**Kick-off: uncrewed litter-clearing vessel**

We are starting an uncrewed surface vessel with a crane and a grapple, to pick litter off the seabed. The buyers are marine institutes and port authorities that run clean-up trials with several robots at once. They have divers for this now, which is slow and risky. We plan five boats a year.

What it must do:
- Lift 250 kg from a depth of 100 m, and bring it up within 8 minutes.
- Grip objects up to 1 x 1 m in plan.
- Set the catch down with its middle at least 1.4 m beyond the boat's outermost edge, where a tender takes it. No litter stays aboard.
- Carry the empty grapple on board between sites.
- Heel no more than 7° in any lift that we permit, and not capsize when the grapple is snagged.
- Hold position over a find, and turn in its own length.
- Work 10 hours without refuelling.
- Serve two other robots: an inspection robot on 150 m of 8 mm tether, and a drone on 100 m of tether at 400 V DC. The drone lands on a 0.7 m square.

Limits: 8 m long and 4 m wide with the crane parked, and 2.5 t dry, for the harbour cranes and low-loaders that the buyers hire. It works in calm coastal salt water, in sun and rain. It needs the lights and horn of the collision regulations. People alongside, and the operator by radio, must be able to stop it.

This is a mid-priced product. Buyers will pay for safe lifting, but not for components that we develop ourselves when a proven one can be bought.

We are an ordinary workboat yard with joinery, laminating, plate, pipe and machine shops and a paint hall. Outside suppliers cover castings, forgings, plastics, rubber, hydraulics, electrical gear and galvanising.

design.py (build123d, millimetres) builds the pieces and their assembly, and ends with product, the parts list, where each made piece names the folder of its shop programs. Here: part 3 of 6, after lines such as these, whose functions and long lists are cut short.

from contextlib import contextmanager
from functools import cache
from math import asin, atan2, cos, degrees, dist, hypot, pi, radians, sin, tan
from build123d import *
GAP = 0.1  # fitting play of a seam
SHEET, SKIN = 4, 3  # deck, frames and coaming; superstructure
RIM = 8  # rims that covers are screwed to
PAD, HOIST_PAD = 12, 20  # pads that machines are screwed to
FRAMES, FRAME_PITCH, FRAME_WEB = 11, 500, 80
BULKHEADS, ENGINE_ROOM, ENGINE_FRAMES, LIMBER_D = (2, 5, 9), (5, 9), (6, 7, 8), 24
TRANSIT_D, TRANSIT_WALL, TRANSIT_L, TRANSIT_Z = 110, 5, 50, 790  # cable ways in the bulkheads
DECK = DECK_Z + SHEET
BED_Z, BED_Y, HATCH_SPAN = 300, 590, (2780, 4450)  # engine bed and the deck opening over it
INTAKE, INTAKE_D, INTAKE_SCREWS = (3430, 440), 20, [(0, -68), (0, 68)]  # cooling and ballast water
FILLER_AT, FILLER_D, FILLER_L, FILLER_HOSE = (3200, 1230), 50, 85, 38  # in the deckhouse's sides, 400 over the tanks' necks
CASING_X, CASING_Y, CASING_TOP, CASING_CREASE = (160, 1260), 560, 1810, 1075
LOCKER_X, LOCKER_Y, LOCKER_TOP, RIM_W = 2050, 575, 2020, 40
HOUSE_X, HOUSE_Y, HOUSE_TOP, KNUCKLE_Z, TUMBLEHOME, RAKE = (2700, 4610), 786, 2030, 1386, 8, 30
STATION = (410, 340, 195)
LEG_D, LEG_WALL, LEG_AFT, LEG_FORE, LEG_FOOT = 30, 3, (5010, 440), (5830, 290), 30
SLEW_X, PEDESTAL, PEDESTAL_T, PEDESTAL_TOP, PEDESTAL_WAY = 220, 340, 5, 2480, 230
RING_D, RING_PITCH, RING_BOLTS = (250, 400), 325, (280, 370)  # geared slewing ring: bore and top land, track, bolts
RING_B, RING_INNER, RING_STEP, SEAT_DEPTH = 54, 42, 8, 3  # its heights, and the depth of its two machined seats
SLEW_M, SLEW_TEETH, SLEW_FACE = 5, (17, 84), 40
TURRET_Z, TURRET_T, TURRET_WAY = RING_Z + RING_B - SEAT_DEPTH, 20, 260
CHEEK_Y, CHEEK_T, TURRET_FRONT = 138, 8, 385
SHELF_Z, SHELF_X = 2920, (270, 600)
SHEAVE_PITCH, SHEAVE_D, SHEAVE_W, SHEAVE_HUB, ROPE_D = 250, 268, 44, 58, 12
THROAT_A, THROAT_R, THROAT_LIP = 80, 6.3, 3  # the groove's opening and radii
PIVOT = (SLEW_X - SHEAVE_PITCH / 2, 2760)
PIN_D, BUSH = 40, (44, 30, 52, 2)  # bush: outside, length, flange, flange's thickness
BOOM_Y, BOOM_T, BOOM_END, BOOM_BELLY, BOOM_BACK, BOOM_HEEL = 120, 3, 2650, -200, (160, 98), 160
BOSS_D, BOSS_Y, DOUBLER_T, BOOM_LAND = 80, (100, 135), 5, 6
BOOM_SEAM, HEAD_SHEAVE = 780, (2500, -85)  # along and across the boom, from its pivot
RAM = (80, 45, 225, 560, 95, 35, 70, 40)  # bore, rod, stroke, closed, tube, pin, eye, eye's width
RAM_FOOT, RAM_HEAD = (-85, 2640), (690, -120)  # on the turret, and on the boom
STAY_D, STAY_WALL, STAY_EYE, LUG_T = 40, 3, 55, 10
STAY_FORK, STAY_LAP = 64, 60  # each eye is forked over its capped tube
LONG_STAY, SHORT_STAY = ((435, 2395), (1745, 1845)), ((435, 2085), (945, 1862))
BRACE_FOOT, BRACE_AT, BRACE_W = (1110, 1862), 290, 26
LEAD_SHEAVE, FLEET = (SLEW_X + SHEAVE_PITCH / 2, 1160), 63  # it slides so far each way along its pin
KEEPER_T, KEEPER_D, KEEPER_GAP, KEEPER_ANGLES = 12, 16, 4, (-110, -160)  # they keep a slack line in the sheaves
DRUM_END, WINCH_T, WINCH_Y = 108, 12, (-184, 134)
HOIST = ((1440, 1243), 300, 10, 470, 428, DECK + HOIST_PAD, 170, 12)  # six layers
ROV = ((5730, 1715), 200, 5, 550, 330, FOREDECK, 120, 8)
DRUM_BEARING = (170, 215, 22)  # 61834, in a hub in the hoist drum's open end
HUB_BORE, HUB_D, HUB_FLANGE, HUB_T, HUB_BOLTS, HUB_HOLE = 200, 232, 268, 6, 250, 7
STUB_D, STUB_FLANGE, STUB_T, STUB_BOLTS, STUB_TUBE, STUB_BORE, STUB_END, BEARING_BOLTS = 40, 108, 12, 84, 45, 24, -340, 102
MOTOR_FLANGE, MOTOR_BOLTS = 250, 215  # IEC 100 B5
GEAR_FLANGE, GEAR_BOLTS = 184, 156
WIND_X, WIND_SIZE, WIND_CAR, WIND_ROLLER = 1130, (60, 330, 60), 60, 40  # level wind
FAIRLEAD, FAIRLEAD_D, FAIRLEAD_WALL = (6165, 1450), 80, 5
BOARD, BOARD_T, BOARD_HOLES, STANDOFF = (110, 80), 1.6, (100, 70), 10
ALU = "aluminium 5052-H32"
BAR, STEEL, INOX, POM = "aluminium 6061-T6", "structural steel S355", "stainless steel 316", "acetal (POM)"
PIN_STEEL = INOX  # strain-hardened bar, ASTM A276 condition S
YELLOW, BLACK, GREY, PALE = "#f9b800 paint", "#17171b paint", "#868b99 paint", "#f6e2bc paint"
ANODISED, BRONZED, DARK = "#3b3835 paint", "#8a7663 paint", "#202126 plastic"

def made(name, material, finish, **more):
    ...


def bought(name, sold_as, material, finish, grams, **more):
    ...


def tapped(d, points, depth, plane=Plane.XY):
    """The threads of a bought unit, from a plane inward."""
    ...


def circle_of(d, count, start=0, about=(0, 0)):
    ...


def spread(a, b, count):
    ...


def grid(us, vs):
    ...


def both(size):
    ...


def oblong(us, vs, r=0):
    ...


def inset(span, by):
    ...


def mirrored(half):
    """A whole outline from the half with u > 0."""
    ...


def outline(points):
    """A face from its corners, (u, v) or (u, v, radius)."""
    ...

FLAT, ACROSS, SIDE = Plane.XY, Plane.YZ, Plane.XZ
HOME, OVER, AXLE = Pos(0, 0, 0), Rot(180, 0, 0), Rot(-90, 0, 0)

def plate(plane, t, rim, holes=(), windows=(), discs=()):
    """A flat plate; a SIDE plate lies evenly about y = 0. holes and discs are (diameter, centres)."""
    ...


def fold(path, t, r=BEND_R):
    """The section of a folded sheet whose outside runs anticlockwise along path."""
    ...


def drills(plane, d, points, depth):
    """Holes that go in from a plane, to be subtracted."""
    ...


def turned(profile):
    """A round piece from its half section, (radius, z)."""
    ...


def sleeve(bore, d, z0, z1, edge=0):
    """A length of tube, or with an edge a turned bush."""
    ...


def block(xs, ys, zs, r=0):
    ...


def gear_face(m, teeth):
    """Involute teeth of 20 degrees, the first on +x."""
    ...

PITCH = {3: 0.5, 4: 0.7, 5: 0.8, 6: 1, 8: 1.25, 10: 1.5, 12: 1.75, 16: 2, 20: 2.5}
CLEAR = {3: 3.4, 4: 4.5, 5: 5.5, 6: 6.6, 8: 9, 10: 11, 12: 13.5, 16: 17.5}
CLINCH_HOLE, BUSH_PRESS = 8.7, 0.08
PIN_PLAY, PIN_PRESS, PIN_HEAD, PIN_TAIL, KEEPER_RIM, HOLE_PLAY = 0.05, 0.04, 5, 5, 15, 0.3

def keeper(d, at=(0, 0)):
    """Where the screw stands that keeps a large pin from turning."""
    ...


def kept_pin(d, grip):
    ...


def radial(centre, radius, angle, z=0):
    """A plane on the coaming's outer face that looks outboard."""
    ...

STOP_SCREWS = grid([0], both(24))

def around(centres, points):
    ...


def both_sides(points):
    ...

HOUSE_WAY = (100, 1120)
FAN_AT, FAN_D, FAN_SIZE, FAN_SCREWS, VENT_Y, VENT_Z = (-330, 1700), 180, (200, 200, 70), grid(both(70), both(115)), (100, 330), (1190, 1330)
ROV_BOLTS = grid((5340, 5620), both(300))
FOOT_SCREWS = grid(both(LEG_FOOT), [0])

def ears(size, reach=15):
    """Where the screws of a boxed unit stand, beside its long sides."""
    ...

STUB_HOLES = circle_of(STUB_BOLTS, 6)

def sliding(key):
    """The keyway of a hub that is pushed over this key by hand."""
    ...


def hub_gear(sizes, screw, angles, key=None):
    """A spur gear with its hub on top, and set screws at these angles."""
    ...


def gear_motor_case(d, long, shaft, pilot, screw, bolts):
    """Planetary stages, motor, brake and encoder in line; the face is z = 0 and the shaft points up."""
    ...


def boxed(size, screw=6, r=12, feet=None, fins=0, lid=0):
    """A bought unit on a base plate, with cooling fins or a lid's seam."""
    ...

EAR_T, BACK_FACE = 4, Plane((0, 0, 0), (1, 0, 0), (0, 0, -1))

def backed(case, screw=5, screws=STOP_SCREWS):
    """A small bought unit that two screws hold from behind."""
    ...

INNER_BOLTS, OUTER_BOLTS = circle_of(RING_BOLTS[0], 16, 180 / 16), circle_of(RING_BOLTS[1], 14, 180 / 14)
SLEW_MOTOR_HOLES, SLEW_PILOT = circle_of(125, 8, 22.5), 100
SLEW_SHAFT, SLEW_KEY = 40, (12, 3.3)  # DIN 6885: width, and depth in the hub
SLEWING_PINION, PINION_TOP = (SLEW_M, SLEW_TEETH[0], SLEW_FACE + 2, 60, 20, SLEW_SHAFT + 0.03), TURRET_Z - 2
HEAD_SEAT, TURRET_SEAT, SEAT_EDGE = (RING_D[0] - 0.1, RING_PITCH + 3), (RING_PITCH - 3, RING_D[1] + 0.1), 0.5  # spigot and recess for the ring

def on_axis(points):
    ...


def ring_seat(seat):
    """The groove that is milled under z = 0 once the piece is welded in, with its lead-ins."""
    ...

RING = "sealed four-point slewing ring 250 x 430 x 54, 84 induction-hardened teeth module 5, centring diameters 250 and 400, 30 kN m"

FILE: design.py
RING_SINK, BALL, RING_FACE = 13, 9, Plane.XY.offset(RING_B)
TRACK_Z = (RING_STEP + RING_INNER) / 2


@bought("Slewing outer ring", RING, "alloy steel 42CrMo4", "zinc steel", 19000, threads=tapped(12, OUTER_BOLTS, 30, RING_FACE))
def make_slewing_outer_ring():
    r, land = RING_PITCH / 2 + 0.25, RING_D[1] / 2
    with BuildPart() as ring:
        add(plate(FLAT.offset(RING_STEP), SLEW_FACE, gear_face(SLEW_M, SLEW_TEETH[1])))
        add(turned([(0, RING_STEP), (land, RING_STEP), (land, RING_B - 1), (land - 1, RING_B), (0, RING_B)]))
        add(turned([(0, 0), (r, 0), (r, TRACK_Z - BALL), (r + BALL, TRACK_Z), (r, TRACK_Z + BALL), (r, RING_B), (0, RING_B)]), mode=Mode.SUBTRACT)
        add(drills(RING_FACE, 12, OUTER_BOLTS, 30), mode=Mode.SUBTRACT)
    return ring.part


@bought("Slewing inner ring", RING, "alloy steel 42CrMo4", "zinc steel", 10000)
def make_slewing_inner_ring():
    r, bore = RING_PITCH / 2, RING_D[0] / 2
    with BuildPart() as ring:
        add(turned([(bore, 1), (bore + 1, 0), (r - 0.25, 0), (r - 0.25, TRACK_Z - BALL), (r, TRACK_Z - BALL), (r + BALL, TRACK_Z),
                    (r, TRACK_Z + BALL), (r - 0.25, TRACK_Z + BALL), (r - 0.25, RING_INNER), (bore, RING_INNER)]))
        with Locations((0, 0, RING_INNER)), Locations(*INNER_BOLTS):
            CounterBoreHole(CLEAR[12] / 2, 10, RING_SINK)
    return ring.part


@made("Slewing pinion", "alloy steel 42CrMo4", "zinc steel")
def make_slewing_pinion():
    return hub_gear(SLEWING_PINION, 8, (180,), sliding(SLEW_KEY))


SLEW_MOTOR = "planetary slewing gear motor 150 mm, 48 V 450 W, 5 rpm, 600 N m, 900 peak, brake, multi-turn absolute encoder"
SLEW_MOTOR_L = 300


@bought("Slewing motor", SLEW_MOTOR, "aluminium", BLACK, 14000, threads=tapped(10, SLEW_MOTOR_HOLES, 25))
def make_slewing_motor():
    return gear_motor_case(150, SLEW_MOTOR_L, SLEW_SHAFT, SLEW_PILOT, 10, SLEW_MOTOR_HOLES)


@bought("Slewing motor shaft", SLEW_MOTOR, "steel", "steel", 1800)
def make_slewing_motor_shaft():
    top = PINION_TOP - PEDESTAL_TOP - 1
    with BuildPart() as shaft:
        add(sleeve(0, SLEW_SHAFT, -119, top, 1))
        add(block((0, SLEW_SHAFT / 2 + SLEW_KEY[1] - 0.3), both(SLEW_KEY[0] / 2 - 0.02), (top - 58, top - 2)))
    return shaft.part


# ---------------------------------------------------------------- turret

TURRET_DECK = TURRET_Z + TURRET_T
TURRET_AFT, RAM_LUG_T = -150, 12
RAM_LUG_Y = RAM[7] / 2 + 0.5 + RAM_LUG_T / 2
AERIAL_X, AERIAL_L = 310, 640
TURRET_TIES = circle_of(TURRET_WAY + 26, 4, 45)  # they hold the base on the mill, and later the ties of the hoses


def turret_base_blank():
    rim = on_axis(oblong((TURRET_AFT - 10, TURRET_FRONT + 10), both(CHEEK_Y + CHEEK_T + 14), 30))
    return plate(FLAT, TURRET_T, rim, [(CLEAR[12], OUTER_BOLTS), (TURRET_WAY, [(0, 0)]), (CLEAR[6], TURRET_TIES)],
                 discs=[(RING_D[1] + 24, [(0, 0)])])


@made("Turret base", STEEL, YELLOW)
def make_turret_base():
    with BuildPart() as base:
        add(turret_base_blank())
        with Locations(OVER):
            add(ring_seat(TURRET_SEAT), mode=Mode.SUBTRACT)
    return base.part


@made("Turret cheek", STEEL, YELLOW)
def make_turret_cheek():
    rim = [(TURRET_AFT, TURRET_DECK), (TURRET_FRONT, TURRET_DECK), (TURRET_FRONT, SHELF_Z - 125, 15), (SHELF_X[1] - 90, SHELF_Z - 115, 30),
           (SHELF_X[1], SHELF_Z),
           (SHELF_X[0] - 40, SHELF_Z), (-30, SHELF_Z - 60, 70), (-70, TURRET_DECK + 75, 30), (TURRET_AFT, TURRET_DECK + 60, 20)]
    return plate(SIDE, CHEEK_T, on_axis(rim), [(PIN_D, on_axis([PIVOT]))], [on_axis(oblong((290, 350), (2680, 2820), 25))])


@made("Turret front", STEEL, YELLOW)
def make_turret_front():
    return plate(ACROSS, PEDESTAL_T, oblong(both(CHEEK_Y), (TURRET_DECK, SHELF_Z)))


@made("Turret shelf", STEEL, YELLOW)
def make_turret_shelf():
    aerial = on_axis([(AERIAL_X, 0)])
    return plate(FLAT, PEDESTAL_T, on_axis(oblong(SHELF_X, both(CHEEK_Y + CHEEK_T + 8), 15)),
                 [(6, around(aerial, STOP_SCREWS)), (14, aerial)])

@made("Ram foot lug", STEEL, YELLOW)
def make_ram_foot_lug():
    x, z = RAM_FOOT
    return plate(SIDE, RAM_LUG_T, on_axis([(x - 65, TURRET_DECK), (x + 75, TURRET_DECK), (x + 32, z + 36, 30), (x - 32, z + 36, 30)]),
                 [(RAM[5] + HOLE_PLAY, on_axis([RAM_FOOT])), (6, on_axis([keeper(RAM[5], RAM_FOOT)]))])


@bought("Radio aerial", "marine omni antenna 5 GHz 12 dBi, flange foot", "glass laminate", "white plastic", 600)
def make_radio_aerial():
    with BuildPart() as aerial:
        add(turned([(0, 0), (34, 0), (34, EAR_T), (17, EAR_T), (17, 70), (15, 75), (15, AERIAL_L, 12), (0, AERIAL_L)]))
        add(drills(Plane.XY.offset(EAR_T), CLEAR[6], STOP_SCREWS, EAR_T), mode=Mode.SUBTRACT)
    return aerial.part


# ---------------------------------------------------------------- boom: x along it from the pivot, z toward its back

BOOM_IN = BOOM_Y - BOOM_T
BACK_A = degrees(atan2(BOOM_BACK[0] - BOOM_BACK[1], BOOM_END))
BACK = Plane((0, 0, BOOM_BACK[0] - BOOM_LAND), (cos(radians(BACK_A)), 0, -sin(radians(BACK_A))),
             (sin(radians(BACK_A)), 0, cos(radians(BACK_A))))
BELLY_SPAN, DIAPHRAGM_T, THRUST_T, THRUST_L = (BOOM_SEAM - 10, 2330), 10, 6, 160
DRAIN_D, DRAIN_Y = 20, 85  # in the diaphragm
HEEL_CROWN, HEEL_KNEE = 32, (88, 118)  # the heel frame's opening: half its flat top, and its corner
GUIDE_X, GUIDE_L, GUIDE_TOP, GUIDE_EDGE = 2520, 220, -160, 30
GUIDE_HOLES, RUB_D, RUB_Y = grid(both(80), [-175]), 30, 43  # the rails clear the line up to 11 degrees of side lead
GUIDE_SCREWS, RUB_SCREWS = around([(GUIDE_X, 0)], GUIDE_HOLES), both(60)
LINE_SWITCH_X, LINE_SWITCH = 2380, (40, 68, 36)
CUTTER_X, CUTTER, CUTTER_WAY, CUTTER_WAY_Z, CARTRIDGE = 450, (60, 68, 56), 26, 31, (30, 100)
WHIP_AT, WHIP_A, WHIP_L, WHIP_SCREWS = 900, 13, 900, grid([0], both(34))


def back_at(x):
    return BOOM_BACK[0] + (BOOM_BACK[1] - BOOM_BACK[0]) * x / BOOM_END


@made("Boom heel side", STEEL, YELLOW)
def make_boom_heel_side():
    rim = [(0, -BOOM_HEEL), (330, BOOM_BELLY), (BOOM_SEAM, BOOM_BELLY), (BOOM_SEAM, back_at(BOOM_SEAM)), (0, BOOM_BACK[0])]
    with BuildSketch() as side:
        Circle(BOOM_HEEL)
        add(outline(oblong((0, BOOM_SEAM), both(2 * BOOM_HEEL))), mode=Mode.SUBTRACT)
        add(outline(rim))
    return plate(SIDE, BOOM_T, side.sketch, [(BOSS_D + HOLE_PLAY, [(0, 0)])])


@made("Boom side", STEEL, YELLOW)
def make_boom_side():
    rim = [(BOOM_SEAM, BOOM_BELLY), (BOOM_END, BOOM_BELLY), (BOOM_END, BOOM_BACK[1]), (BOOM_SEAM, back_at(BOOM_SEAM))]
    return plate(SIDE, BOOM_T, rim, [(BOSS_D + HOLE_PLAY, [HEAD_SHEAVE]), (CLEAR[6], GUIDE_SCREWS)], [oblong((1140, 1310), (45, 95), 20)])


@made("Boom head doubler", STEEL, YELLOW)
def make_boom_head_doubler():
    top, back = BOOM_END - BOOM_LAND, BOOM_BACK[1] - BOOM_LAND
    rim = [(2390, BOOM_BELLY - 18, 20), (top, BOOM_BELLY - 18, 30), (top, back, 20), (2150, back, 95), (2150, back - 200, 95),
           (2330, back - 200, 30)]
    return plate(SIDE, DOUBLER_T, rim, [(BOSS_D + HOLE_PLAY, [HEAD_SHEAVE]), (36, [(2270, -45), (2400, 25)]), (CLEAR[6], GUIDE_SCREWS)])


@made("Line guide", STEEL, YELLOW)
def make_line_guide():  # an angle inside each web, about its own middle
    y = BOOM_IN - GAP
    with BuildPart() as guide:
        with BuildSketch(ACROSS):
            add(fold([(GUIDE_EDGE, BOOM_BELLY), (y, BOOM_BELLY), (y, GUIDE_TOP)], BOOM_T))
        extrude(amount=GUIDE_L / 2, both=True)
        add(drills(SIDE, CLINCH_HOLE, GUIDE_HOLES, BOOM_Y), mode=Mode.SUBTRACT)
        add(drills(Plane.XY.offset(BOOM_BELLY + BOOM_T), CLEAR[8], grid(RUB_SCREWS, [RUB_Y]), BOOM_T), mode=Mode.SUBTRACT)
    return guide.part


def rubbing_rail_blank():
    half = [(0, GUIDE_L / 2), (RUB_D / 2 - 6, GUIDE_L / 2), (RUB_D / 2, GUIDE_L / 2 - 20)]
    return turned(half + [(r, -z) for r, z in half[::-1]])


@made("Rubbing rail", POM, "black plastic")
def make_rubbing_rail():
    with BuildPart() as rail:
        add(rubbing_rail_blank())
        add(drills(ACROSS.offset(RUB_D / 2), 8, grid([0], RUB_SCREWS), RUB_D - 6), mode=Mode.SUBTRACT)
    return rail.part


@bought("Line switch", "two-channel magnetic limit switch 24 V, 20 mm range, IP68", "PBT-GF30", "yellow plastic", 140,
        threads=tapped(6, STOP_SCREWS, 12, BACK_FACE))
def make_line_switch():  # a marker in the line trips it with the socket a metre under the head
    return backed(block(both(LINE_SWITCH[0] / 2), both(LINE_SWITCH[1] / 2), (0, LINE_SWITCH[2]), 6), 6)


@bought("Line cutter", "cartridge-fired guillotine for 12 mm armoured cable, two firing circuits 24 V, IP68", "aluminium, steel blade", BLACK,
        650, threads=tapped(6, STOP_SCREWS, 12, BACK_FACE))
def make_line_cutter():  # the line runs clear through it
    with BuildPart() as cutter:
        add(block(both(CUTTER[0] / 2), both(CUTTER[1] / 2), (0, CUTTER[2]), 6))
        add(sleeve(0, CARTRIDGE[0], 0, CARTRIDGE[1], 2))
        add(drills(ACROSS.offset(CUTTER[0] / 2), CUTTER_WAY, [(0, CUTTER_WAY_Z)], CUTTER[0]), mode=Mode.SUBTRACT)
    return backed(cutter.part, 6)


@made("Boom back", STEEL, YELLOW)
def make_boom_back():
    return plate(FLAT, BOOM_T, oblong((0, BOOM_END), both(BOOM_IN)), [(CLINCH_HOLE, around([(WHIP_AT, 0)], WHIP_SCREWS)),
                 (14, [(WHIP_AT, 0)]), (CLEAR[6], around(grid((CUTTER_X, LINE_SWITCH_X), [0]), STOP_SCREWS))])


@made("Boom belly", STEEL, YELLOW)
def make_boom_belly():
    return plate(FLAT, BOOM_T, oblong(BELLY_SPAN, both(BOOM_IN)))


@made("Boom cap", STEEL, YELLOW)
def make_boom_cap():
    return plate(ACROSS, BOOM_T, oblong(both(BOOM_Y), (BOOM_BELLY, BOOM_BACK[1])))


def diaphragm_top(x):
    """The upper edge of a plate that stands across the boom at x, under its back."""
    return back_at(x + DIAPHRAGM_T) - BOOM_LAND - BOOM_T - GAP


@made("Boom heel frame", STEEL, YELLOW)
def make_boom_heel_frame():  # it leads a rolling boat's side load from the back into the bosses, and keeps a slack line in the sheave
    foot, top = BOSS_D / 2, diaphragm_top(0)
    return plate(ACROSS, DIAPHRAGM_T, mirrored([(HEEL_CROWN, SHEAVE_D / 2 + KEEPER_GAP, 30), (*HEEL_KNEE, 20), (BOSS_Y[0], foot),
                                                (BOOM_IN, foot), (BOOM_IN, top)]))


@made("Boom diaphragm", STEEL, YELLOW)
def make_boom_diaphragm():  # what the wet line and the rain bring into the boom drains along belly and thrust plate
    floor, top = BOOM_BELLY + BOOM_LAND + BOOM_T, diaphragm_top(BOOM_SEAM)
    drains = grid(both(DRAIN_Y), (floor, RAM_HEAD[1] + (THRUST_T + DRAIN_D) / 2))
    return plate(ACROSS, DIAPHRAGM_T, oblong(both(BOOM_IN), (floor, top)), [(DRAIN_D, drains)], [oblong(both(70), (40, top + 10))])


@made("Boom thrust plate", STEEL, YELLOW)
def make_boom_thrust_plate():  # it backs the diaphragm, and leads the ram's push into the sides
    return plate(FLAT, THRUST_T, oblong((0, THRUST_L), both(BOOM_IN)))


@made("Sheave keeper", STEEL, YELLOW)
def make_sheave_keeper():
    return plate(FLAT, KEEPER_T, oblong(both(25), both(25), 4))


@made("Ram head lug", STEEL, YELLOW)
def make_ram_head_lug():
    x, z = RAM_HEAD
    return plate(SIDE, RAM_LUG_T, [(x - 36, z - 32, 30), (BOOM_SEAM, z - 60), (BOOM_SEAM, z + 110), (x - 36, z + 32, 30)],
                 [(RAM[5] + HOLE_PLAY, [RAM_HEAD]), (6, [keeper(RAM[5], RAM_HEAD)])])


BOSS_SEAT = BUSH[1] + 2


def boom_boss(seat):
    """The bush's seat, and a relief behind it."""
    r, bore, land, long = BOSS_D / 2, BUSH[0] / 2, BOSS_Y[1] - BOSS_Y[0], BOSS_Y[1] - SHEAVE_BOSS - BUSH[3] - 1
    return turned([(bore + 0.5, -long), (bore + 5, -long), (bore + 6, 1 - long), (bore + 6, -land), (r - 1, -land), (r, 1 - land), (r, -1),
                   (r - 1, 0), (bore + 1, 0), (seat / 2, seat / 2 - bore - 1), (seat / 2, -BOSS_SEAT), (bore + 0.5, -BOSS_SEAT)])


@made("Boom boss", STEEL, YELLOW)
def make_boom_boss():  # each pair is bored in line once the boom is welded
    return boom_boss(BUSH[0])


@bought("Flanged bush", "flanged plain bush 40 x 44 x 30, flange 52, plastic", "filled pa6 with solid lubricant", "dark grey plastic", 13)
def make_flanged_bush():
    _, long, flange, t = BUSH
    bore, d = PIN_D / 2 + 0.05, BUSH[0] + BUSH_PRESS
    return turned([(bore, t - long), (d / 2 - 0.5, t - long), (d / 2, t - long + 1), (d / 2, 0), (flange / 2, 0), (flange / 2, t),
                   (bore, t)])


SHEAVE_BOSS = SHEAVE_HUB / 2 - BUSH[3] + 1


THROAT_APEX = (SHEAVE_PITCH - ROPE_D) / 2 + THROAT_R - THROAT_R / sin(radians(THROAT_A / 2))


def sheave_blank(throat=()):
    r, rim, bore = SHEAVE_D / 2, SHEAVE_W / 2, BUSH[0] / 2
    half = [(bore, SHEAVE_BOSS - 1), (bore + 1, SHEAVE_BOSS), (40, SHEAVE_BOSS), (50, rim), (r - 1, rim), (r, rim - 1)]
    return turned([*half, *throat, *((u, -v) for u, v in half[::-1])])


@made("Sheave", "PA6", "#e8c94e plastic")
def make_sheave():  # pitch diameter 21 x the line's; the wide throat takes the side lead of a rolling boat
    r = SHEAVE_D / 2
    mouth = (r - THROAT_APEX) * tan(radians(THROAT_A / 2))
    return sheave_blank([(r, mouth, THROAT_LIP), (THROAT_APEX, 0, THROAT_R), (r, -mouth, THROAT_LIP)])


PIVOT_HALF, HEAD_HALF, CAP_DISC, PIN_GROUND = CHEEK_Y + CHEEK_T + 1, BOSS_Y[1] + BUSH[3] + 1, (64, 6), PIN_D - 0.1


def pin_blank(half, d):
    """With a cone at each end that leads it through the bushes."""
    tip = PIN_D / 2 - 1
    end = [(0, half), (tip, half), (d / 2, half - 3 * (d / 2 - tip))]
    return turned(end + [(r, -z) for r, z in end[::-1]])


def long_pin(half):
    with BuildPart() as pin:
        add(pin_blank(half, PIN_GROUND))
        for way in (1, -1):
            add(drills(Plane((0, 0, way * half), z_dir=(0, 0, way)), 12, [(0, 0)], 25), mode=Mode.SUBTRACT)
    return pin.part


@made("Pivot pin", PIN_STEEL, "stainless steel")
def make_pivot_pin():
    return long_pin(PIVOT_HALF)


@made("Head pin", PIN_STEEL, "stainless steel")
def make_head_pin():
    return long_pin(HEAD_HALF)


@made("Pin cap", STEEL, YELLOW)
def make_pin_cap():
    return plate(FLAT, CAP_DISC[1], None, [(CLEAR[12], [(0, 0)])], discs=[(CAP_DISC[0], [(0, 0)])])


RAM_GRIP = 2 * RAM_LUG_Y + RAM_LUG_T


@made("Ram pin", PIN_STEEL, "stainless steel")
def make_ram_pin():
    return kept_pin(RAM[5], RAM_GRIP)


def cylinder_barrel(sizes, neck, fork_neck):
    """Along x from its foot's pin, with its ports toward +y."""
    bore, rod, stroke, closed, tube, pin, eye, wide = sizes
    front, floor = closed - fork_neck - 8, neck + 0.4 * bore
    with BuildPart() as barrel:
        with Locations(Rot(0, 90, 0)):
            add(turned([(0, neck), (tube / 2 - 2, neck), (tube / 2, neck + 2), (tube / 2, front - 2), (tube / 2 - 2, front), (0, front)]))
        add(drills(SIDE, 0.4 * tube, [(x, 0) for x in cylinder_ports(sizes, neck, fork_neck)], tube / 2 + 4))
        with Locations(Rot(0, 90, 0)):
            add(sleeve(0, bore, floor, floor + 0.8 * bore + stroke), mode=Mode.SUBTRACT)
            add(sleeve(0, rod + 0.1, floor, front), mode=Mode.SUBTRACT)
        add(plate(SIDE, min(wide, 0.7 * tube), oblong((0, neck + 1), both(0.3 * eye))))
        add(plate(SIDE, wide, None, discs=[(eye, [(0, 0)])]))
        add(drills(SIDE.offset(wide), pin + 0.2, [(0, 0)], 2 * wide), mode=Mode.SUBTRACT)
    return barrel.part


def cylinder_ports(sizes, neck, fork_neck):
    return neck + 0.7 * sizes[0], sizes[3] - fork_neck - 8 - 1.1 * sizes[0]


def cylinder_rod(sizes, neck, fork_neck, fork=None):
    """Drawn closed, in the barrel's place."""
    bore, rod, _, closed, _, pin, eye, wide = sizes
    floor = neck + 0.4 * bore
    with BuildPart() as part:
        with Locations(Rot(0, 90, 0)):
            add(sleeve(0, bore - 0.1, floor, floor + 0.8 * bore))
            add(sleeve(0, rod, floor, closed - fork_neck + 1))
        add(plate(SIDE, fork[0] if fork else wide, oblong((closed - fork_neck, closed), both(0.4 * eye)), [(pin + 0.2, [(closed, 0)])],
                  discs=[(eye, [(closed, 0)])]))
        if fork:
            add(block((closed - fork[2], closed + eye), both(fork[1] / 2), both(eye)), mode=Mode.SUBTRACT)
    return part.part


RAM_NECKS = (46, 46)
RAM_NAME = "hydraulic cylinder 80/45 x 225 with stop tube, eye ends for 35 mm pins, 250 bar, counterbalance valve, stroke sensor"


@bought("Ram barrel", RAM_NAME, "steel", YELLOW, 12200)
def make_ram_barrel():  # the ends of its stroke are the boom's stops, and keep the barrel off the heel sheave
    return cylinder_barrel(RAM, *RAM_NECKS)


@bought("Ram rod", RAM_NAME, "steel, hard chromed", "chrome", 8600)
def make_ram_rod():
    return cylinder_rod(RAM, *RAM_NECKS)


@bought("Whip aerial", "VHF and AIS whip antenna 0.9 m with ratchet foot and end cap", "glass laminate", DARK, 450)
def make_whip_aerial():
    with BuildPart() as whip:
        add(boxed((110, 44, 40), 6, 9, WHIP_SCREWS))
        with Locations(Pos(25, 0, 28) * Rot(0, 90 - WHIP_A, 0)):
            add(turned([(0, 0), (11, 0), (11, 120), (9, 130), (8, WHIP_L - 50), (18, WHIP_L - 45), (18, WHIP_L, 10), (0, WHIP_L)]))
    return whip.part


@made("Stay eye", ALU, YELLOW)
def make_stay_eye():  # four fillet welds run along its prongs, which taper to ease the load into the tube
    gap, tip = (STAY_D + GAP) / 2, STAY_EYE + SKIN + STAY_LAP
    half = [(-26, 26, 24), (STAY_EYE, STAY_FORK / 2, 60), (tip, gap + 5), (tip, gap), (STAY_EYE, gap)]
    return plate(SIDE, LUG_T, half + [(u, -v, *r) for u, v, *r in half[::-1]], [(CLEAR[16], [(0, 0)])])


@made("Stay cap", ALU, YELLOW)
def make_stay_cap():  # its vent is shut by the weld at the fork's root
    return plate(FLAT, SKIN, None, [(4, [(0, 0)])], discs=[(STAY_D, [(0, 0)])])


def stay_tube(ends):
    return sleeve(STAY_D - 2 * STAY_WALL, STAY_D, *inset((0, dist(*ends)), STAY_EYE + SKIN))


@made("Long stay", BAR, YELLOW)
def make_long_stay():
    return stay_tube(LONG_STAY)


@made("Short stay", BAR, YELLOW)
def make_short_stay():
    return stay_tube(SHORT_STAY)


@made("Stay brace", ALU, YELLOW)
def make_stay_brace():
    top, foot = map(Vector, LONG_STAY)
    along = (foot - top).normalized()
    head = top + along * BRACE_AT + Vector(along.Y, -along.X) * (STAY_D / 2 + 0.1)
    down = (Vector(BRACE_FOOT) - head).normalized()
    across = Vector(-down.Y, down.X) * (BRACE_W / 2)
    scarf = along * (BRACE_W / 2 / abs(along.cross(down).Z))
    corners = [head - scarf, Vector(BRACE_FOOT) - across, Vector(BRACE_FOOT) + across, head + scarf]
    return plate(SIDE, LUG_T, [(p.X, p.Y) for p in corners], [(CLEAR[16], [BRACE_FOOT])], discs=[(52, [BRACE_FOOT])])


# ---------------------------------------------------------------- winches, about the drum's middle; round pieces lie along z

LEAD_Y, LEAD_T, LOAD_PLUG = SHEAVE_BOSS + BUSH[3] + FLEET, 12, 26
LEAD_GRIP = 2 * (LEAD_Y + LEAD_T)
COIL_WAY, HUB_SCREWS, BEARING_Z = 20, circle_of(HUB_BOLTS, 6), DRUM_END + HUB_T - DRUM_BEARING[2]
BEARING_HOLES = grid(both(BEARING_BOLTS / 2), both(BEARING_BOLTS / 2))
TORQUE_ARM, RING_SPAN, STUB_WAY = (0, -130), (-325, -255), -150
HOIST_BOLTS = grid(both(190), (-235, 185))
FAR_FACE, NEAR_FACE = WINCH_Y[1] + WINCH_T / 2, WINCH_Y[0] - WINCH_T / 2


@made("Lead cheek", ALU, YELLOW)
def make_lead_cheek():
    (x, z), wall = LEAD_SHEAVE, CASING_X[0] + SKIN
    return plate(SIDE, LEAD_T, [(wall, DECK), (x + 170, DECK), (x + 45, z + 50, 45), (x - 45, z + 50, 45), (wall, z - 40)],
                 [(PIN_D + HOLE_PLAY, [LEAD_SHEAVE]), (6, [keeper(PIN_D, LEAD_SHEAVE)])])


@made("Lead keeper", BAR, YELLOW)
def make_lead_keeper():
    return sleeve(0, KEEPER_D, *both(LEAD_Y))


@bought("Load pin", "load pin 40 mm, 20 kN, ground, two shear planes, 4-20 mA, IP68", "stainless steel", "stainless steel", 2300)
def make_load_pin():
    with BuildPart() as pin:
        add(kept_pin(PIN_D, LEAD_GRIP))
        add(sleeve(0, 30, 0, LOAD_PLUG, 2))
    return pin.part


def drum_half(winch):
    """Half the width between the flanges."""
    return DRUM_END - winch[7]


def drum_flange(winch, holes):
    return plate(FLAT, winch[7], None, holes, discs=[(winch[3], [(0, 0)])])


def drive_flange(winch):
    return drum_flange(winch, [(CLEAR[10], STUB_HOLES), (STUB_D + HOLE_PLAY, [(0, 0)]), (COIL_WAY, [(0, -winch[1] / 2 - COIL_WAY)])])


def drum_barrel(winch):
    return sleeve(winch[1] - 2 * winch[2], winch[1], *both(drum_half(winch)))


def cheek(winch, rim, geared, screw=12, bolts=MOTOR_BOLTS, more=()):
    holes = [(winch[6] + 0.6, [(0, 0)]), (screw, circle_of(bolts, 4, 45))] if geared else [(STUB_FLANGE + 2, [(0, 0)]), (12, BEARING_HOLES),
            (8, [TORQUE_ARM])]
    return plate(SIDE, WINCH_T, rim, [*holes, *more])


def sole(winch):
    return winch[5] + WINCH_T - winch[0][1]


HOIST_CHEEK = [(-205, sole(HOIST)), (205, sole(HOIST)), (125, 140, 90), (-125, 140, 90)]
ARM = FAIRLEAD[0] - ROV[0][0], FAIRLEAD[1] - ROV[0][1]
BOW_CAMERA_AT = (330, -240)
ROV_CHEEK = [(-275, sole(ROV)), (225, sole(ROV)), (ARM[0] + 50, ARM[1] - 50, 40), (ARM[0] + 50, ARM[1] + 50, 40), (260, ARM[1] + 110, 80),
             (130, 130, 90), (-130, 130, 90)]


@made("Hoist pad", ALU, YELLOW)
def make_hoist_pad():
    wind = WIND_X - HOIST[0][0]
    windows = [oblong(both(160), (-200, 150), 30), oblong((wind - 100, -235), both(150), 20)]
    return plate(FLAT, HOIST_PAD, oblong((wind - 40, 235), (-275, 225), 20), [(12, HOIST_BOLTS), (8, around([(wind, 0)], WIND_SCREWS))],
                 windows)


WIND = "level wind: lead screw slide with guide rollers, gear motor 48 V 60 W, encoder, 800 N"
WIND_TRAVEL, WIND_SCREWS = drum_half(HOIST) - ROPE_D / 2, grid(both(18), both(WIND_SIZE[1] / 2 + 18))


@bought("Level wind rail", WIND, "aluminium", BLACK, 3600)
def make_level_wind_rail():
    way = both(WIND_TRAVEL + WIND_CAR / 2)
    with BuildPart() as rail:
        add(boxed(WIND_SIZE, 8, 6, WIND_SCREWS))
        add(block(both(22.05), way, (10, 45)), mode=Mode.SUBTRACT)
        add(block(both(10.05), way, (10, WIND_SIZE[2])), mode=Mode.SUBTRACT)
    return rail.part


@bought("Level wind carriage", WIND, "stainless steel", "stainless steel", 2000)
def make_level_wind_carriage():
    ends, roller, foot, top = both(WIND_CAR / 2), (ROPE_D + WIND_ROLLER) / 2 + 2, 80, 210
    with BuildPart() as carriage:
        add(block(both(22), ends, (10.05, 44.95)))
        add(block(both(10), ends, (40, foot)))
        add(drills(Plane.XY.offset(top), WIND_ROLLER, grid([0], both(roller)), top - foot))
        for z in (foot - 8, top):
            add(block(both(10), both(roller + 10), (z, z + 8)))
    return carriage.part


@made("Hoist base", ALU, BLACK)
def make_hoist_base():
    return plate(FLAT, WINCH_T, oblong(both(210), (-265, 215), 20), [(CLEAR[12], HOIST_BOLTS)], [oblong(both(150), (-150, 100), 30)])


@made("Hoist gear cheek", ALU, BLACK)
def make_hoist_gear_cheek():
    return cheek(HOIST, HOIST_CHEEK, True)


@made("Hoist bearing cheek", ALU, BLACK)
def make_hoist_bearing_cheek():
    return cheek(HOIST, HOIST_CHEEK, False)


@made("Hoist barrel", BAR, BLACK)
def make_hoist_barrel():
    return drum_barrel(HOIST)


@made("Hoist drive flange", ALU, BLACK)
def make_hoist_drive_flange():
    return drive_flange(HOIST)


def hoist_open_flange(bore):
    return drum_flange(HOIST, [(bore, [(0, 0)]), (6, HUB_SCREWS)])


@made("Hoist open flange", ALU, BLACK)
def make_hoist_open_flange():  # its bore is milled true to the drive flange's pilot once the drum is welded
    return hoist_open_flange(HUB_D)


def drum_hub_blank():
    """The bearing is pressed in against a shoulder."""
    seat, spigot, rim, foot, top = (DRUM_BEARING[1] - PIN_PRESS) / 2, (HUB_D - GAP) / 2, HUB_FLANGE / 2, BEARING_Z - 4, DRUM_END + HUB_T
    return turned([(HUB_BORE / 2, foot), (spigot - 1, foot), (spigot, foot + 1), (spigot, DRUM_END), (rim, DRUM_END), (rim, top),
                   (seat + 0.5, top), (seat, top - 1), (seat, BEARING_Z), (HUB_BORE / 2, BEARING_Z)])


@made("Drum hub", BAR, BLACK)
def make_drum_hub():
    with BuildPart() as hub:
        add(drum_hub_blank())
        add(drills(Plane.XY.offset(DRUM_END + HUB_T), HUB_HOLE, HUB_SCREWS, HUB_T), mode=Mode.SUBTRACT)
    return hub.part


DRUM_BEARING_NAME = "sealed deep-groove ball bearing 61834, 170 x 215 x 22, 60 kN"


def bearing_ring(d, play):
    """From one of the bearing's diameters to its ball track."""
    track, wide = sum(DRUM_BEARING[:2]) / 4 + play, DRUM_BEARING[2]
    return turned([(d / 2, 0), (track, 0), (track, wide / 2 - 5), (track + 5, wide / 2), (track, wide / 2 + 5), (track, wide), (d / 2, wide)])


@bought("Drum bearing outer ring", DRUM_BEARING_NAME, "bearing steel", "bright steel", 850)
def make_drum_bearing_outer_ring():
    return bearing_ring(DRUM_BEARING[1], 0.05)


@bought("Drum bearing inner ring", DRUM_BEARING_NAME, "bearing steel", "bright steel", 800)
def make_drum_bearing_inner_ring():
    return bearing_ring(DRUM_BEARING[0], -0.05)


@made("ROV base", ALU, BLACK)
def make_rov_base():
    half = [(5445, 0), (5445, 255, 20), (5300, 255, 15), (5300, 345, 15), (5900, 345, 40), (5960, 220, 30)]
    rim = half[1:] + [(x, -y, r) for x, y, r in half[:0:-1]]
    return plate(FLAT, WINCH_T, rim, [(CLEAR[8], ROV_BOLTS), (8, both_sides(around([LEG_FORE], FOOT_SCREWS)))],
                 [oblong((5490, 5910), inset(WINCH_Y, 25), 30)])


@made("ROV gear cheek", ALU, BLACK)
def make_rov_gear_cheek():
    return cheek(ROV, ROV_CHEEK, True, 10, GEAR_BOLTS, [(CLEAR[5], around([BOW_CAMERA_AT], STOP_SCREWS))])


@made("ROV bearing cheek", ALU, BLACK)
def make_rov_bearing_cheek():
    return cheek(ROV, ROV_CHEEK, False)


@made("ROV fairlead", BAR, BLACK)
def make_rov_fairlead():
    return sleeve(FAIRLEAD_D - 2 * FAIRLEAD_WALL, FAIRLEAD_D, NEAR_FACE + WINCH_T, FAR_FACE - WINCH_T)


@made("ROV barrel", BAR, BLACK)
def make_rov_barrel():
    return drum_barrel(ROV)


@made("ROV drive flange", ALU, BLACK)
def make_rov_drive_flange():
    return drive_flange(ROV)


@made("ROV open flange", ALU, BLACK)
def make_rov_open_flange():
    return drum_flange(ROV, [(ROV[1] - 2 * ROV[2] - 4, [(0, 0)])])


STUB_R = (STUB_D - PIN_PLAY) / 2
INSERT_LOCKS, ROTOR_LOCKS = ([radial((0, 0), STUB_R + 8, angle, z) for angle in (0, 120)] for z in (44, RING_SPAN[0] - 6))


def locked(collar, seats):
    """A bought collar with the holes of its set screws."""
    with BuildPart() as part:
        add(collar)
        for seat in seats:
            add(drills(seat.offset(1), 6, [(0, 0)], 11), mode=Mode.SUBTRACT)
    return part.part


def stub_blank():
    """Turned from tube at both ends: the inner one is the drum's pilot, the outer one carries bearing and slip ring."""
    bore, r, tube, inner, seat = STUB_BORE / 2, STUB_R, STUB_TUBE / 2, -drum_half(ROV) - 1, NEAR_FACE - 2
    return turned([(bore, STUB_END), (r - 1, STUB_END), (r, STUB_END + 1), (r, seat), (tube, seat), (tube, -DRUM_END - STUB_T),
                   (r, -DRUM_END - STUB_T), (r, inner - 1), (r - 1, inner), (bore, inner)])


@made("Stub shaft", INOX, "stainless steel")
def make_stub_shaft():
    with BuildPart() as stub:
        add(stub_blank())
        add(drills(Plane((0, -STUB_TUBE / 2, STUB_WAY), z_dir=(0, -1, 0)), 14, [(0, 0)], STUB_TUBE / 2), mode=Mode.SUBTRACT)
    return stub.part


@bought("Umbilical coil", "hoist line: umbilical cable 12 mm, 113 m, 2 x 4 mm2 and data pair, magnetic end marker, 60 kN", "rubber-sheathed aramid cord",
        "black rubber", 24700, flexible=True)
def make_umbilical_coil():
    return sleeve(HOIST[1], HOIST[4], *both(drum_half(HOIST) - 0.1))


@bought("Tether coil", "ROV line: tether cable 8 mm, 150 m", "rubber-sheathed aramid cord", "black rubber", 8000, flexible=True)
def make_tether_coil():
    return sleeve(ROV[1], ROV[4], *both(drum_half(ROV) - 0.1))


def reducer_case(winch, flange, t, screw, bolts, bore=70):
    """Its body passes through the cheek, and its neck stands in it."""
    r, nose, neck = winch[6] / 2, 22 - drum_half(winch), BEARING_Z - 4
    with BuildPart() as case:
        add(turned([(bore / 2, nose), (r - 12, nose), (r - 1, nose + 18), (r - 1, neck - 3), (r, neck), (r, FAR_FACE), (flange / 2, FAR_FACE),
                    (flange / 2, FAR_FACE + t), (bore / 2, FAR_FACE + t)]))
        add(drills(Plane.XY.offset(FAR_FACE + t), CLEAR[screw], circle_of(bolts, 4, 45), t), mode=Mode.SUBTRACT)
    return case.part


def output_face(winch):
    return Plane((0, 0, -drum_half(winch)), (1, 0, 0), (0, 0, -1))


def reducer_output(winch):
    face = -drum_half(winch)
    with BuildPart() as output:
        add(turned([(0, face), (STUB_FLANGE / 2, face), (STUB_FLANGE / 2, face + 21.5), (34.9, face + 21.5), (34.9, 95), (0, 95)]))
        add(drills(output_face(winch), 10, STUB_HOLES, 18), mode=Mode.SUBTRACT)
    return output.part


REDUCER = "planetary winch reducer 100 to 1, 1500 N m, flange output, ground 170 mm neck for the drum's bearing, IEC 100 B5 input"
# The brake is keyed to the drum through the gears: it holds 5.8 kN on the top layer, 1.5 times the rated load, and 7.7 kN on the barrel
HOIST_MOTOR = "IEC brake motor 100L B5, 2.2 kW, 1430 rpm, 400 V, 12 N m spring brake 24 V with two release inputs, multi-turn encoder"
MOTOR_Z, KEY = FAR_FACE + 20, (8, 3.3)  # DIN 6885: width, and depth in the hub
MOTOR_SHAFT, MOTOR_SHAFT_PLAY = 28, 0.03  # IEC 100 shaft end, j6 in the reducer's F7 bore
INPUT_WAY, INPUT_COVER = 40, 3.5  # the opening in the reducer's input cover, and its thickness


@bought("Hoist reducer", REDUCER, "cast iron", GREY, 19000)
def make_hoist_reducer():  # its input cover keeps the sun in
    with BuildPart() as case:
        add(reducer_case(HOIST, MOTOR_FLANGE, MOTOR_Z - FAR_FACE, 12, MOTOR_BOLTS))
        add(sleeve(INPUT_WAY, MOTOR_FLANGE / 2, MOTOR_Z - INPUT_COVER, MOTOR_Z))
    return case.part


@bought("Hoist reducer output", REDUCER, "steel", "steel", 6500, threads=tapped(10, STUB_HOLES, 18, output_face(HOIST)))
def make_hoist_reducer_output():
    return reducer_output(HOIST)


@bought("Hoist reducer sun", REDUCER, "steel", "steel", 1400)
def make_hoist_reducer_sun():  # the motor's greased shaft slides into its hollow input, and drives it by the key
    r, floor, top = MOTOR_SHAFT / 2, MOTOR_Z - 59, MOTOR_Z - INPUT_COVER - 0.5
    with BuildPart() as sun:
        add(turned([(0, 95.5), (34.9, 95.5), (34.9, top), (r + 1, top), (r, top - 1), (r, floor), (0, floor)]))
        add(block((0, r + KEY[1]), both(sliding(KEY)[0] / 2), (floor, top)), mode=Mode.SUBTRACT)
    return sun.part


@bought("Hoist motor", HOIST_MOTOR, "aluminium", "#3d5a80 paint", 16000)
def make_hoist_motor():
    with BuildPart() as motor:
        add(turned([(14.1, 0), (MOTOR_FLANGE / 2, 0), (MOTOR_FLANGE / 2, 15), (78, 15), (78, 270), (14.1, 270), (14.1, 230), (50, 230),
                    (50, 50), (14.1, 50)]))
        with BuildSketch(Plane.XY.offset(50)):
            with PolarLocations(84, 20):
                Rectangle(16, 4)
        extrude(amount=200)
        add(block(both(52), (-140, -70), (70, 175), 10))
        add(drills(Plane.XY.offset(15), CLEAR[12], circle_of(MOTOR_BOLTS, 4, 45), 15), mode=Mode.SUBTRACT)
    return motor.part


@bought("Hoist brake", HOIST_MOTOR, "steel", BLACK, 4500)
def make_hoist_brake():
    return turned([(14.1, 270), (74, 270), (74, 325), (32, 325), (32, 355, 5), (0, 355), (0, 341), (14.1, 341)])


@bought("Hoist rotor", HOIST_MOTOR, "steel", "steel", 6000)
def make_hoist_rotor():
    r, end = MOTOR_SHAFT / 2, (MOTOR_SHAFT - MOTOR_SHAFT_PLAY) / 2
    with BuildPart() as rotor:
        add(turned([(0, -57), (end - 1, -57), (end, -56), (end, 0), (r, 0), (r, 50.5), (49.5, 50.5), (49.5, 229.5), (r, 229.5), (r, 340),
                    (0, 340)]))
        add(block((0, r + KEY[1] - 0.3), both(KEY[0] / 2 - 0.02), (-53, -5)))
    return rotor.part


ROV_MOTOR = "planetary winch gear motor 48 V 300 W, 20 rpm, 120 N m, brake, encoder, flange output"


@bought("ROV winch motor", ROV_MOTOR, "aluminium", BLACK, 7000)
def make_rov_winch_motor():
    with BuildPart() as motor:
        add(reducer_case(ROV, GEAR_FLANGE, 12, 10, GEAR_BOLTS))
        add(sleeve(0, 100, FAR_FACE + 4, 260, 4))
    return motor.part


@bought("ROV winch output", ROV_MOTOR, "steel", "steel", 4000, threads=tapped(10, STUB_HOLES, 18, output_face(ROV)))
def make_rov_winch_output():
    return reducer_output(ROV)


BEARING_UNIT = "four-bolt flange ball bearing, marine, 40 mm bore, 14 mm holes on a 102 mm square"


@bought("Bearing housing", BEARING_UNIT, "cast iron", BLACK, 1620)
def make_bearing_housing():
    with BuildPart() as housing:
        add(plate(FLAT, 16, oblong(both(65), both(65), 14), [(14, BEARING_HOLES)]))
        add(sleeve(0, 100, 0, 36, 3))
        add(turned([(0, 0), (26, 0), (26, 14), (33, 21), (26, 28), (26, 36), (0, 36)]), mode=Mode.SUBTRACT)
    return housing.part


@bought("Bearing insert", BEARING_UNIT, "bearing steel", "bright steel", 280,
        threads=[thread for seat in INSERT_LOCKS for thread in tapped(6, [(0, 0)], 8, seat)])
def make_bearing_insert():
    return locked(turned([(STUB_D / 2, 2), (25.9, 2), (25.9, 14.1), (32.8, 21), (25.9, 27.9), (25.9, 51), (STUB_D / 2, 51)]),
                  INSERT_LOCKS)


SLIP_RING = "through-bore slip ring 40 mm, 3 x 20 A and Ethernet, with multi-turn encoder, IP65"


@bought("Slip ring stator", SLIP_RING, "aluminium", BLACK, 1100)
def make_slip_ring_stator():
    z0, z1 = RING_SPAN
    arm = [(TORQUE_ARM[0], -TORQUE_ARM[1])]
    with BuildPart() as stator:
        add(sleeve(56.2, 100, z0, z1, 2))
        add(block(both(12), (40, arm[0][1]), (z1 - 6, z1 - 2)))
        add(drills(Plane.XY.offset(NEAR_FACE), 24, arm, NEAR_FACE - z1 + 6))
        add(drills(Plane.XY.offset(NEAR_FACE), CLEAR[8], arm, NEAR_FACE - z1 + 6), mode=Mode.SUBTRACT)
        add(sleeve(0, 66.2, z0 + 10, z1 - 10), mode=Mode.SUBTRACT)
    return stator.part


@bought("Slip ring rotor", SLIP_RING, "brass", "brass", 600,
        threads=[thread for seat in ROTOR_LOCKS for thread in tapped(6, [(0, 0)], 8, seat)])
def make_slip_ring_rotor():
    z0, z1 = RING_SPAN
    return locked(turned([(STUB_D / 2, z0 - 12), (28, z0 - 12), (28, z0 + 10.2), (33, z0 + 10.2), (33, z1 - 10.2), (28, z1 - 10.2),
                          (28, z1 + 4), (STUB_D / 2, z1 + 4)]), ROTOR_LOCKS)


STATION_NAME = "drone tether winch with gear motor 48 V 100 W and slip ring for 400 V DC, 100 m, constant tension"
REEL_Z, REEL_R, REEL_Y = 100, 80, 110


@bought("Tether station", STATION_NAME, "aluminium", BLACK, 17000)
def make_tether_station():
    with BuildPart() as case:
        add(boxed(STATION, lid=45))
        add(block(both(REEL_R + 8), both(REEL_Y + 0.5), (12, STATION[2]), 5), mode=Mode.SUBTRACT)
        add(drills(SIDE.offset(REEL_Y + 25), 20.2, [(0, REEL_Z)], 2 * REEL_Y + 50), mode=Mode.SUBTRACT)
    return case.part


@bought("Tether reel", STATION_NAME, "aluminium", DARK, 3500)
def make_tether_reel():
    half = [(0, REEL_Y + 24), (10, REEL_Y + 24), (10, REEL_Y), (REEL_R, REEL_Y), (REEL_R, REEL_Y - 5), (REEL_R - 12, REEL_Y - 5)]
    return turned(half + [(u, -v) for u, v in half[::-1]])


# ---------------------------------------------------------------- machinery and electrics

GENERATOR, GENERATOR_AT = (950, 520, 640), (3850, 0)
TANK, TANK_AT, NECK_H = (800, 300, 430), grid([2940], both(405)), 90
TANK_FEET = grid((-100, 350), both(TANK[1] / 2 + 18))  # all four lie under the engine hatch
BATTERY, BATTERY_AT, BATTERY_POST = (330, 170, 220), grid([4130], both(480)), 125
PUMP, PUMP_AT, TRIM_PUMP, TRIM_PUMP_AT = (150, 110, 120), (3850, -420), (90, 120, 110), (3850, 420)
WATERLOCK, WATERLOCK_AT, SEA_COCK, STRAINER = (240, 160, 220), (3150, 110), (56, 56, 130), (110, 450, 600)
STRUM, STRUM_LIFT = (60, 40, 50), 10
BEARERS = (205, 305, 535)  # edges of the bed's fore-and-aft strips
PACK, PACK_AT = (330, 200, 420), (830, -405)
PANEL_X, PANEL_Y, PANEL_TOP, PANEL_T, PANEL_FOOT = 2560, 480, 1900, 6, 90
PANEL_BOLTS = grid([PANEL_X + 58], spread(*both(PANEL_Y - 40), 4))
# Two ribs stiffen the panel from its foot to its top flange, whose ends are tied to lugs in the locker's corners
PANEL_LIP, PANEL_RIB_Y, PANEL_TIE_X = 70, 230, (PANEL_X + 30, PANEL_X + 55)
LIP_SCREWS, LUG_SCREWS = grid(PANEL_TIE_X, [PANEL_Y - 20]), grid(PANEL_TIE_X, [PANEL_Y + 30])
PANEL_FACE = Plane((PANEL_X, 0, 0), (0, -1, 0), (-1, 0, 0))
BOARD_SCREWS = grid(both(BOARD_HOLES[0] / 2), both(BOARD_HOLES[1] / 2))

PANEL_UNITS = {  # size, and places on the panel
    "Pod inverter": ((220, 280, 140), [(-350, 1720), (350, 1720)]),
    "Hoist inverter": ((160, 260, 160), [(-115, 1720)]),
    "Servo drive rack": ((200, 260, 120), [(105, 1720)]),
    "Rectifier": ((300, 220, 140), [(-310, 1390)]),
    "Boat computer": ((220, 160, 80), [(0, 1400)]),
    "Ethernet switch": ((60, 140, 100), [(195, 1400)]),
    "Safety relay": ((110, 110, 110), [(350, 1400)]),
    "Contactor": ((70, 110, 110), [(-390, 1120), (-270, 1120)]),
    "Overload relay": ((70, 110, 110), [(15, 1130)]),
    "Tether converter": ((260, 160, 120), [(200, 1130)]),
    "Brake resistor": ((70, 260, 60), [(410, 1130)]),
    "Earth bar": ((200, 24, 20), [(-310, 985)]),
}


def end_ears(size):
    return grid(both(size[0] / 2 + 18), both(size[1] / 2 - 30))


def panel_ears(size):
    return grid([0], both(size[1] / 2 + 12))


@made("Engine bed", ALU, GREY)
def make_engine_bed():
    aft, fore, (a, b, c) = ENGINE_ROOM[0] * FRAME_PITCH + SHEET, ENGINE_ROOM[1] * FRAME_PITCH, BEARERS
    half = [(aft, BED_Y, 0), (fore - 160, BED_Y, 20), (fore - 160, b, 20), (fore, b, 0)]
    holes = [(12, around([GENERATOR_AT], end_ears(GENERATOR))), (8, around(TANK_AT, TANK_FEET) + around(BATTERY_AT, end_ears(BATTERY))),
             (6, around([PUMP_AT], ears(PUMP)) + around([TRIM_PUMP_AT], ears(TRIM_PUMP)) + around([WATERLOCK_AT], end_ears(WATERLOCK)))]
    windows = [oblong(xs, both(a), 30) for xs in ((2530, 2990), (3035, 3265), (3310, 4470))]
    windows += [oblong(xs, ys, 20) for xs in ((2585, 3335), (3380, 3790), (3970, 4290)) for ys in ((b, c), (-c, -b))]
    return plate(FLAT, PAD, half + [(x, -y, r) for x, y, r in half[::-1]], holes, windows)


@bought("Generator", "marine diesel generator 12 kW, 400 V 3-phase, raw-water cooled, wet exhaust, 20 A breaker, sound capsule", "steel",
        "#d9d6cc paint", 280000)
def make_generator():
    return boxed(GENERATOR, 12, 60, end_ears(GENERATOR), lid=380)


@bought("Fuel tank", "marine diesel tank 100 l with a neck for 38 mm hose, solenoid shut-off cock, return and sender", "HDPE", "#b5352a plastic", 9500)
def make_fuel_tank():
    with BuildPart() as tank:
        add(boxed(TANK, 8, 45, TANK_FEET))
        with Locations((FILLER_AT[0] - TANK_AT[0][0], 0, TANK[2])):
            add(sleeve(FILLER_HOSE - 8, FILLER_HOSE, -1, NECK_H, 1))
    return tank.part


@bought("Battery", "AGM battery 12 V 100 Ah in a hold-down box, with 200 A terminal fuse", "PP", DARK, 30000)
def make_battery():
    with BuildPart() as battery:
        add(boxed(BATTERY, 8, 12, end_ears(BATTERY), lid=35))
        add(drills(Plane.XY.offset(BATTERY[2] + 15), 18, grid(both(BATTERY_POST), [0]), 16))
    return battery.part


@bought("Bilge pump", "diaphragm bilge pump 24 V 3 A, 30 l/min, with valves and switch inputs for three suctions", "PA6-GF30",
        "#2c5aa0 plastic", 2800)
def make_bilge_pump():
    return boxed(PUMP, 6, 40, lid=40)


@bought("Trim pump", "reversible ballast pump 24 V 8 A, 40 l/min, with shut-off valve and flow meter", "bronze", BLACK, 3200)
def make_trim_pump():
    return boxed(TRIM_PUMP, 6, 30, lid=40)


@bought("Sea cock", "flanged sea cock DN20 with O-ring face, actuator 24 V, standpipe, strainer and two outlets", "PA6-GF30", DARK, 1900)
def make_sea_cock():  # the strainer stands above the waterline, under the port hatch
    d, foot, top = STRAINER
    with BuildPart() as cock:
        add(boxed(SEA_COCK, 8, 24, INTAKE_SCREWS))
        add(turned([(0, EAR_T), (16, EAR_T), (16, foot), (d / 2, foot, 15), (d / 2, top, 8), (0, top)]))
        add(sleeve(0, INTAKE_D, 0, foot), mode=Mode.SUBTRACT)
    return cock.part


@bought("Waterlock", "wet exhaust waterlock 7 l for 45 mm hose", "PP", "grey plastic", 1200)
def make_waterlock():
    return boxed(WATERLOCK, 6, 30, end_ears(WATERLOCK))


@bought("Strum box", "bilge strum box for 16 mm hose, with non-return valve and level switch 24 V", "PA6-GF30", "white plastic", 130)
def make_strum_box():
    x, y, z = STRUM
    with BuildPart() as box:
        add(block(both(x / 2), (-y, 0), (0, z), 4))
        for u in spread(*both(x / 2 - 10), 5):
            add(block((u - 2, u + 2), (-y, -6), (0, 12)), mode=Mode.SUBTRACT)
    return box.part


@bought("Cabinet blower", "guarded cabinet blower 24 V 24 W, 400 m3/h", "PA6-GF30", "grey plastic", 1100)
def make_cabinet_blower():
    with BuildPart() as blower:
        add(boxed(FAN_SIZE, 6, 12, FAN_SCREWS))
        for u in spread(*both(70), 11):
            add(block((u - 4, u + 4), both((FAN_D ** 2 / 4 - (abs(u) + 8) ** 2) ** 0.5), (0, FAN_SIZE[2])), mode=Mode.SUBTRACT)
    return blower.part


@bought("Power pack", "hydraulic power pack 48 V 1 kW, 160 bar, 3 l/min, 6 l tank, 4/3 valve", "steel", BLACK, 22000)
def make_power_pack():
    with BuildPart() as pack:
        add(boxed((*PACK[:2], PACK[2] / 2), 8, 20, end_ears(PACK)))
        with Locations((70, 0, 0)):
            add(sleeve(0, 130, 100, PACK[2], 8))
        add(block((-140, -20), both(50), (100, 290), 5))
    return pack.part


@made("Power pack pad", ALU, YELLOW)
def make_power_pack_pad():
    return plate(FLAT, PAD, oblong(both(PACK[0] / 2 + 40), both(PACK[1] / 2), 15), [(8, end_ears(PACK))],
                 [oblong(both(PACK[0] / 2 - 30), both(PACK[1] / 2 - 35), 20)])


@made("Panel pad", ALU, YELLOW)
def make_panel_pad():
    return plate(FLAT, PAD, oblong((PANEL_X - 5, PANEL_X + PANEL_FOOT + 5), both(PANEL_Y + 5), 10), [(8, PANEL_BOLTS)])


@made("Panel", ALU, "aluminium")
def make_panel():
    foot = DECK + PAD
    with BuildPart() as panel:
        with BuildSketch(SIDE):
            add(fold([(PANEL_X + PANEL_LIP, PANEL_TOP), (PANEL_X, PANEL_TOP), (PANEL_X, foot), (PANEL_X + PANEL_FOOT, foot)], PANEL_T,
                     1.5 * PANEL_T))
        extrude(amount=PANEL_Y, both=True)
        add(drills(Plane.XY.offset(foot + PANEL_T), CLEAR[8], PANEL_BOLTS, PANEL_T), mode=Mode.SUBTRACT)
        add(drills(Plane.XY.offset(PANEL_TOP), 6, both_sides(LIP_SCREWS), PANEL_T), mode=Mode.SUBTRACT)
        add(drills(PANEL_FACE, 6, [p for size, places in PANEL_UNITS.values() for p in around(places, panel_ears(size))], PANEL_T),
            mode=Mode.SUBTRACT)
        for (w, h, _), places in PANEL_UNITS.values():  # the large units are cooled from behind as well
            for u, v in places * (min(w, h) > 150):
                add(plate(PANEL_FACE.offset(-PANEL_T), PANEL_T, oblong(inset((u, u), 25 - w / 2), inset((v, v), 25 - h / 2), 15)), mode=Mode.SUBTRACT)
        add(drills(PANEL_FACE, TRANSIT_D, [(-HOUSE_WAY[0], HOUSE_WAY[1])], PANEL_T), mode=Mode.SUBTRACT)
    return panel.part


@made("Panel rib", ALU, "aluminium")
def make_panel_rib():
    a, b, low, high, snipe = PANEL_X + PANEL_T, PANEL_X + PANEL_LIP, DECK + PAD + PANEL_T, PANEL_TOP - PANEL_T - GAP, 2 * PANEL_T
    return plate(SIDE, SHEET, [(a, low + snipe), (a + snipe, low), (b, low), (b, high), (a + snipe, high), (a, high - snipe)])


@made("Panel lug", ALU, YELLOW)
def make_panel_lug():
    return plate(FLAT, RIM, [(PANEL_X + 10, PANEL_Y + 10, 10), (HOUSE_X[0], PANEL_Y + 10), (HOUSE_X[0], LOCKER_Y - SKIN),
                             (PANEL_X + 10, LOCKER_Y - SKIN)], [(6, LUG_SCREWS)])


@made("Panel tie", ALU, "aluminium")
def make_panel_tie():
    return plate(FLAT, SHEET, oblong(inset(PANEL_TIE_X, -14), inset((LIP_SCREWS[0][1], LUG_SCREWS[0][1]), -14), 8),
                 [(CLEAR[6], LIP_SCREWS + LUG_SCREWS)])


def panel_unit(name, fins=0):
    size = PANEL_UNITS[name][0]
    return boxed(size, 6, 6, panel_ears(size), fins)


@bought("Pod inverter", "motor inverter 48 V, 150 A peak, CAN, safe torque off", "aluminium", DARK, 3800)
def make_pod_inverter():
    return panel_unit("Pod inverter", 9)


@bought("Hoist inverter", "frequency inverter 400 V 3 kW, 12 A peak, chopper, brake output, encoder and limit inputs, CAN", "aluminium",
        "grey plastic", 3500)
def make_hoist_inverter():
    return panel_unit("Hoist inverter", 6)


@bought("Servo drive rack", "eight-axis servo drive 48 V, 40 A peak an axis, brake and valve outputs, CAN", "aluminium", "aluminium", 3200)
def make_servo_drive_rack():
    return panel_unit("Servo drive rack", 6)


@bought("Rectifier", "rectifier 400 V to 48 V 240 A and 24 V 40 A, with charger, breakers and switched outputs", "aluminium",
        "#2c5aa0 paint", 16000)
def make_rectifier():
    return panel_unit("Rectifier", 10)


@bought("Boat computer", "fanless computer 24 V 90 W with GPU, inertial sensor, radio modems and CAN", "aluminium", BLACK, 3200)
def make_boat_computer():
    return panel_unit("Boat computer", 12)


@bought("Ethernet switch", "PoE++ Ethernet switch 12 ports, 24 V in, supplies 150 W to its ports", "aluminium", "aluminium", 900)
def make_ethernet_switch():
    return panel_unit("Ethernet switch")


@bought("Contactor", "safety contactor 3 poles 400 V 32 A, mirror contact, coil 24 V", "PA6-GF30", "grey plastic", 600)
def make_contactor():
    return panel_unit("Contactor")


@bought("Safety relay", "two-channel safety relay 24 V, PL e: cross-fault detection, monitored reset, contactor feedback, safety radio with coaxial socket",
        "PA6-GF30", "yellow plastic", 500)
def make_safety_relay():
    return panel_unit("Safety relay")


@bought("Overload relay", "crane overload relay 24 V, PL d, with its own battery and inclinometer: load pin and drum inputs, brake and cutter outputs",
        "PA6-GF30", "yellow plastic", 700)
def make_overload_relay():
    return panel_unit("Overload relay")


@bought("Tether converter", "isolating converter 400 V AC to 400 V DC 6 kW, insulation monitor", "aluminium", "aluminium", 7000)
def make_tether_converter():
    return panel_unit("Tether converter", 9)


@bought("Brake resistor", "guarded braking resistor 100 ohm 1200 W with thermal cut-out", "aluminium", "aluminium", 1800)
def make_brake_resistor():
    return panel_unit("Brake resistor", 3)


@bought("Earth bar", "earth bar with 8 M6 studs", "brass", "brass", 400)
def make_earth_bar():
    return panel_unit("Earth bar")


@made("Valve board", "FR4", "green plastic")
def make_valve_board():
    return plate(FLAT, BOARD_T, oblong(both(BOARD[0] / 2), both(BOARD[1] / 2)), [(3.2, BOARD_SCREWS)])


@bought("Standoff", "hexagon standoff M3 x 10, male-female, 5.5 across flats, brass", "brass", "brass", 2,
        threads=[*tapped(3, [(0, 0)], 7, Plane.XY.offset(STANDOFF)), {"male": True, "d": 3, "pitch": PITCH[3], "from": (0, 0, 0),
                "to": (0, 0, -5)}])
def make_standoff():
    with BuildPart() as standoff:
        with BuildSketch():
            RegularPolygon(2.75, 6, major_radius=False)
        extrude(amount=STANDOFF)
        add(sleeve(0, 3, -5, 0))
        add(sleeve(0, 3, STANDOFF - 7, STANDOFF), mode=Mode.SUBTRACT)
    return standoff.part


STOP_NAME = "emergency stop station 68 x 68, 40 mm head, 2 NC, IP66"


def button_box():
    with BuildPart() as box:
        add(block(both(34), both(34), (0, 53), 6))
        add(sleeve(0, 29.5, 53, 64))
    return backed(box.part)


TWO_M5 = tapped(5, STOP_SCREWS, 12, BACK_FACE)


@bought("Stop box", STOP_NAME, "PC", "yellow plastic", 160, threads=TWO_M5)
def make_stop_box():
    return button_box()


@bought("Reset button", "key-operated reset station 68 x 68, 1 NO, IP66", "PC", "grey plastic", 150, threads=TWO_M5)
def make_reset_button():
    return button_box()
